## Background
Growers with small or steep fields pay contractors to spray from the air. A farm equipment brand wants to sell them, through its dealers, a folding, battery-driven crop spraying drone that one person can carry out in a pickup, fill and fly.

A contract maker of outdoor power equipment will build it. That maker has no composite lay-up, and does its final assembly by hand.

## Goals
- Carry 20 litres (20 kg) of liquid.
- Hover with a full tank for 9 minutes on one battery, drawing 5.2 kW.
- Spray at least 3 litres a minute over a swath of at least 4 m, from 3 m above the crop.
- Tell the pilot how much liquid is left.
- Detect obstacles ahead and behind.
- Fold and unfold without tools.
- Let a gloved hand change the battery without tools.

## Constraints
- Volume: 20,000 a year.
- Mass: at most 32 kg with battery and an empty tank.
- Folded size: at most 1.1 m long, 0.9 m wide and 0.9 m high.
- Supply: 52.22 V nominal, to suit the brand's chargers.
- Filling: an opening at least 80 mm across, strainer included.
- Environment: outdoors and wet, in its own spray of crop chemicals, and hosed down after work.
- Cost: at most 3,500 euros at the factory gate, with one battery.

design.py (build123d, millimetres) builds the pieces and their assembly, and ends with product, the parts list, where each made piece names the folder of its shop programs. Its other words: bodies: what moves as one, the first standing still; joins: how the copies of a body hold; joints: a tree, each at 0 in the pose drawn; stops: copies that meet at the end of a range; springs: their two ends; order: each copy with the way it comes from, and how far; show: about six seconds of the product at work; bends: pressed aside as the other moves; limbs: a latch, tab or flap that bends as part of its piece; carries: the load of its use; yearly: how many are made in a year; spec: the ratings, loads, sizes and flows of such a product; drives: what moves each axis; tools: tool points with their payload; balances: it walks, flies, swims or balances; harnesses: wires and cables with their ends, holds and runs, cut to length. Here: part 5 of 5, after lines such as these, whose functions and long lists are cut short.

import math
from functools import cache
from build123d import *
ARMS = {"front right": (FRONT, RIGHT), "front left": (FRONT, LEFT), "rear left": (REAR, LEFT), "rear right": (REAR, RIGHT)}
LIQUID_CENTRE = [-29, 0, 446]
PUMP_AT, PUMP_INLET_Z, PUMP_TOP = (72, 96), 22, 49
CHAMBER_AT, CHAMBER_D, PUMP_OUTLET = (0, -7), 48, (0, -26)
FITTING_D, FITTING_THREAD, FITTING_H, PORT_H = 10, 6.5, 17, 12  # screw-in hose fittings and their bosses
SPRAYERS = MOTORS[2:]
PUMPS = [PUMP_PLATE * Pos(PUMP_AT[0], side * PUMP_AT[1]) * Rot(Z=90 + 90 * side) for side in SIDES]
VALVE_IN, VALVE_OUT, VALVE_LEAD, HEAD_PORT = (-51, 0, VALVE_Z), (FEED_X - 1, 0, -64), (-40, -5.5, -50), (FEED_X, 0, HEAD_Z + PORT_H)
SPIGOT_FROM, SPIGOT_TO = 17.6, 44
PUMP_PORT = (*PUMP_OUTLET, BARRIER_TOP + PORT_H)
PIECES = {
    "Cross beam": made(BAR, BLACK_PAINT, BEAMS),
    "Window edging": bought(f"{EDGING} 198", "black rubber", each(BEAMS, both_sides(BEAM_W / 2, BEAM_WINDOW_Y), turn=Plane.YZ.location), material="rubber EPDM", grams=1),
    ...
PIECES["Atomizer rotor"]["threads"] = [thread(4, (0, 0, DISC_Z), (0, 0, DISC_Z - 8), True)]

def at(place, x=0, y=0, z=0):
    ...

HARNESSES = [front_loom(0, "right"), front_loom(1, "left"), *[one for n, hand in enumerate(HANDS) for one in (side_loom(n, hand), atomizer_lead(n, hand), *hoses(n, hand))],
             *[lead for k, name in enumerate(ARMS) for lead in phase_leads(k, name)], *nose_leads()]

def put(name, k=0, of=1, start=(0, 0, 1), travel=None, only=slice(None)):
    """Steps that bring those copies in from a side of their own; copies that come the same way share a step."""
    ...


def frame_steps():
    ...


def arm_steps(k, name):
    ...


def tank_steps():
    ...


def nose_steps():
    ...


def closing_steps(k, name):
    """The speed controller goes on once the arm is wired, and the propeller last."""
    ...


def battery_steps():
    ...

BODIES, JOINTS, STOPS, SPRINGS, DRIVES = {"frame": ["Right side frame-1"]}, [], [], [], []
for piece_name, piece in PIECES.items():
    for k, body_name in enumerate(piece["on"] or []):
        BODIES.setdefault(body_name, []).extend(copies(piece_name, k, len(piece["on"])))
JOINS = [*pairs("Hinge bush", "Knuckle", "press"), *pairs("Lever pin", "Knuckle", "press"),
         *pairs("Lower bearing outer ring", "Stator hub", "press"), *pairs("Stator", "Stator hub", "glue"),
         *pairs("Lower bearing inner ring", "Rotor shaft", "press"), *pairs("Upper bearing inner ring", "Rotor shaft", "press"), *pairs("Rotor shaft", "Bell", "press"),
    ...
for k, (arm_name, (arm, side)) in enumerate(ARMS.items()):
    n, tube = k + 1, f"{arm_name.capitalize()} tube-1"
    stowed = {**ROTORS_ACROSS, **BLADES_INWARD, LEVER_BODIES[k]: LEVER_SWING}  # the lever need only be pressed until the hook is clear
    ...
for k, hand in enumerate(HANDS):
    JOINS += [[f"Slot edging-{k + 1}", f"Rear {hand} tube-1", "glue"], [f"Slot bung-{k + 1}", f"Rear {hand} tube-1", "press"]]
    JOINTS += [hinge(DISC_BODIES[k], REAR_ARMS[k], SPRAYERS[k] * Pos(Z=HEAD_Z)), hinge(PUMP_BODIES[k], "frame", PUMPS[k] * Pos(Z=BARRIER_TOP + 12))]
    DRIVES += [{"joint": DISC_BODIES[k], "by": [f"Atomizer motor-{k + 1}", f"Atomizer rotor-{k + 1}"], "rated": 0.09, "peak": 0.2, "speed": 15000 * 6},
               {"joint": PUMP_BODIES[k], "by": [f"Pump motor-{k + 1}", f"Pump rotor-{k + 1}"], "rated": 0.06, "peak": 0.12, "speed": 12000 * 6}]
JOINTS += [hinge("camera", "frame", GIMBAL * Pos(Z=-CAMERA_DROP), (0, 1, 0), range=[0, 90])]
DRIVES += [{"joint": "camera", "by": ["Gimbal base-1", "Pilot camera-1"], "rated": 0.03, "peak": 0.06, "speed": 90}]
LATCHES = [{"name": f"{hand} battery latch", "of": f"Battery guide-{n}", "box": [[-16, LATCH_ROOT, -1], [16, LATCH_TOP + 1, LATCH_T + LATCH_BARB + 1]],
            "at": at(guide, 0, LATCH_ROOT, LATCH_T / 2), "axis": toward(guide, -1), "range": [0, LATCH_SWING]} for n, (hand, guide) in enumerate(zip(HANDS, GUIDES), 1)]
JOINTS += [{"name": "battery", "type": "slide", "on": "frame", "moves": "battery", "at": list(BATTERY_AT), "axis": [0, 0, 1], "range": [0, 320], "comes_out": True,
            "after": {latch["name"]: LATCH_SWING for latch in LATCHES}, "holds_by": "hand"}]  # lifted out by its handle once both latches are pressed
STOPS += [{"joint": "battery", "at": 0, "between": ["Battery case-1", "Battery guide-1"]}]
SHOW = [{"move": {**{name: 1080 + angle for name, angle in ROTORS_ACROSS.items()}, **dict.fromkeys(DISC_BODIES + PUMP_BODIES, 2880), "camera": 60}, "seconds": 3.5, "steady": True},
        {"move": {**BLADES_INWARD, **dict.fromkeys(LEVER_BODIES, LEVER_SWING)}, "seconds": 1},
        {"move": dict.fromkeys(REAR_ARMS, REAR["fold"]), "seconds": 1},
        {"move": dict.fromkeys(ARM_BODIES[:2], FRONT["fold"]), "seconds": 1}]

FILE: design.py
FLOWS = [{"of": "water", "bar": 2, "in": at(PUMPS[0], 0, SPIGOT_TO - 2, PUMP_INLET_Z), "out": at(PUMPS[0], *PUMP_OUTLET, PUMP_PORT[2] + FITTING_H - 2), "bore": 5},
         {"of": "water", "bar": 2, "in": at(SPRAYERS[0], VALVE_IN[0] + 2, *VALVE_IN[1:]), "out": at(SPRAYERS[0], *VALVE_OUT[:2], VALVE_OUT[2] + 2), "bore": 5}]

product = {
    "name": "Agricultural crop spraying drone, folding quadcopter",
    "yearly": 20000,
    "pieces": {name: {**({} if "bought" in piece else {"folder": name.lower().replace(" ", "_")}), **{key: value for key, value in piece.items() if key not in ("places", "on")}}
               for name, piece in PIECES.items()},
    "bodies": BODIES,
    "joins": JOINS,
    "joints": JOINTS,
    "stops": STOPS,
    "springs": SPRINGS,
    "limbs": LATCHES,
    "bends": [[f"Storage clip-{n}", f"{name.capitalize()} tube-1"] for n, name in enumerate(ARMS, 1)],
    "drives": DRIVES,
    "harnesses": HARNESSES,
    "balances": True,
    "tools": [{"on": "Tank-1", "at": LIQUID_CENTRE, "payload_kg": 20}],
    "carries": [{"on": ["Tank-1"], "newtons": 200}],
    "order": [*frame_steps(), *[step for k, name in enumerate(ARMS) for step in arm_steps(k, name)],
              *put("Flow meter"), *put("Meter screw"), *put("Battery socket"), *put("Socket screw"), *put("Battery guide"), *put("Guide screw"), *put("Storage clip"), *put("Clip screw, thread lock"),
              *put("Radio antenna"), *put("Tie mount", only=slice(6)), *put("Mount screw, thread lock", only=slice(6)), *tank_steps(), *nose_steps(),
              *[step for k, name in enumerate(ARMS) for step in closing_steps(k, name)], *battery_steps()],
    "show": SHOW,
    "spec": {"grams": 32000, "volts": 52.22, "watts": 5200, "run_hours": 0.15, "use": "outdoor, wet", "flows": FLOWS},
}
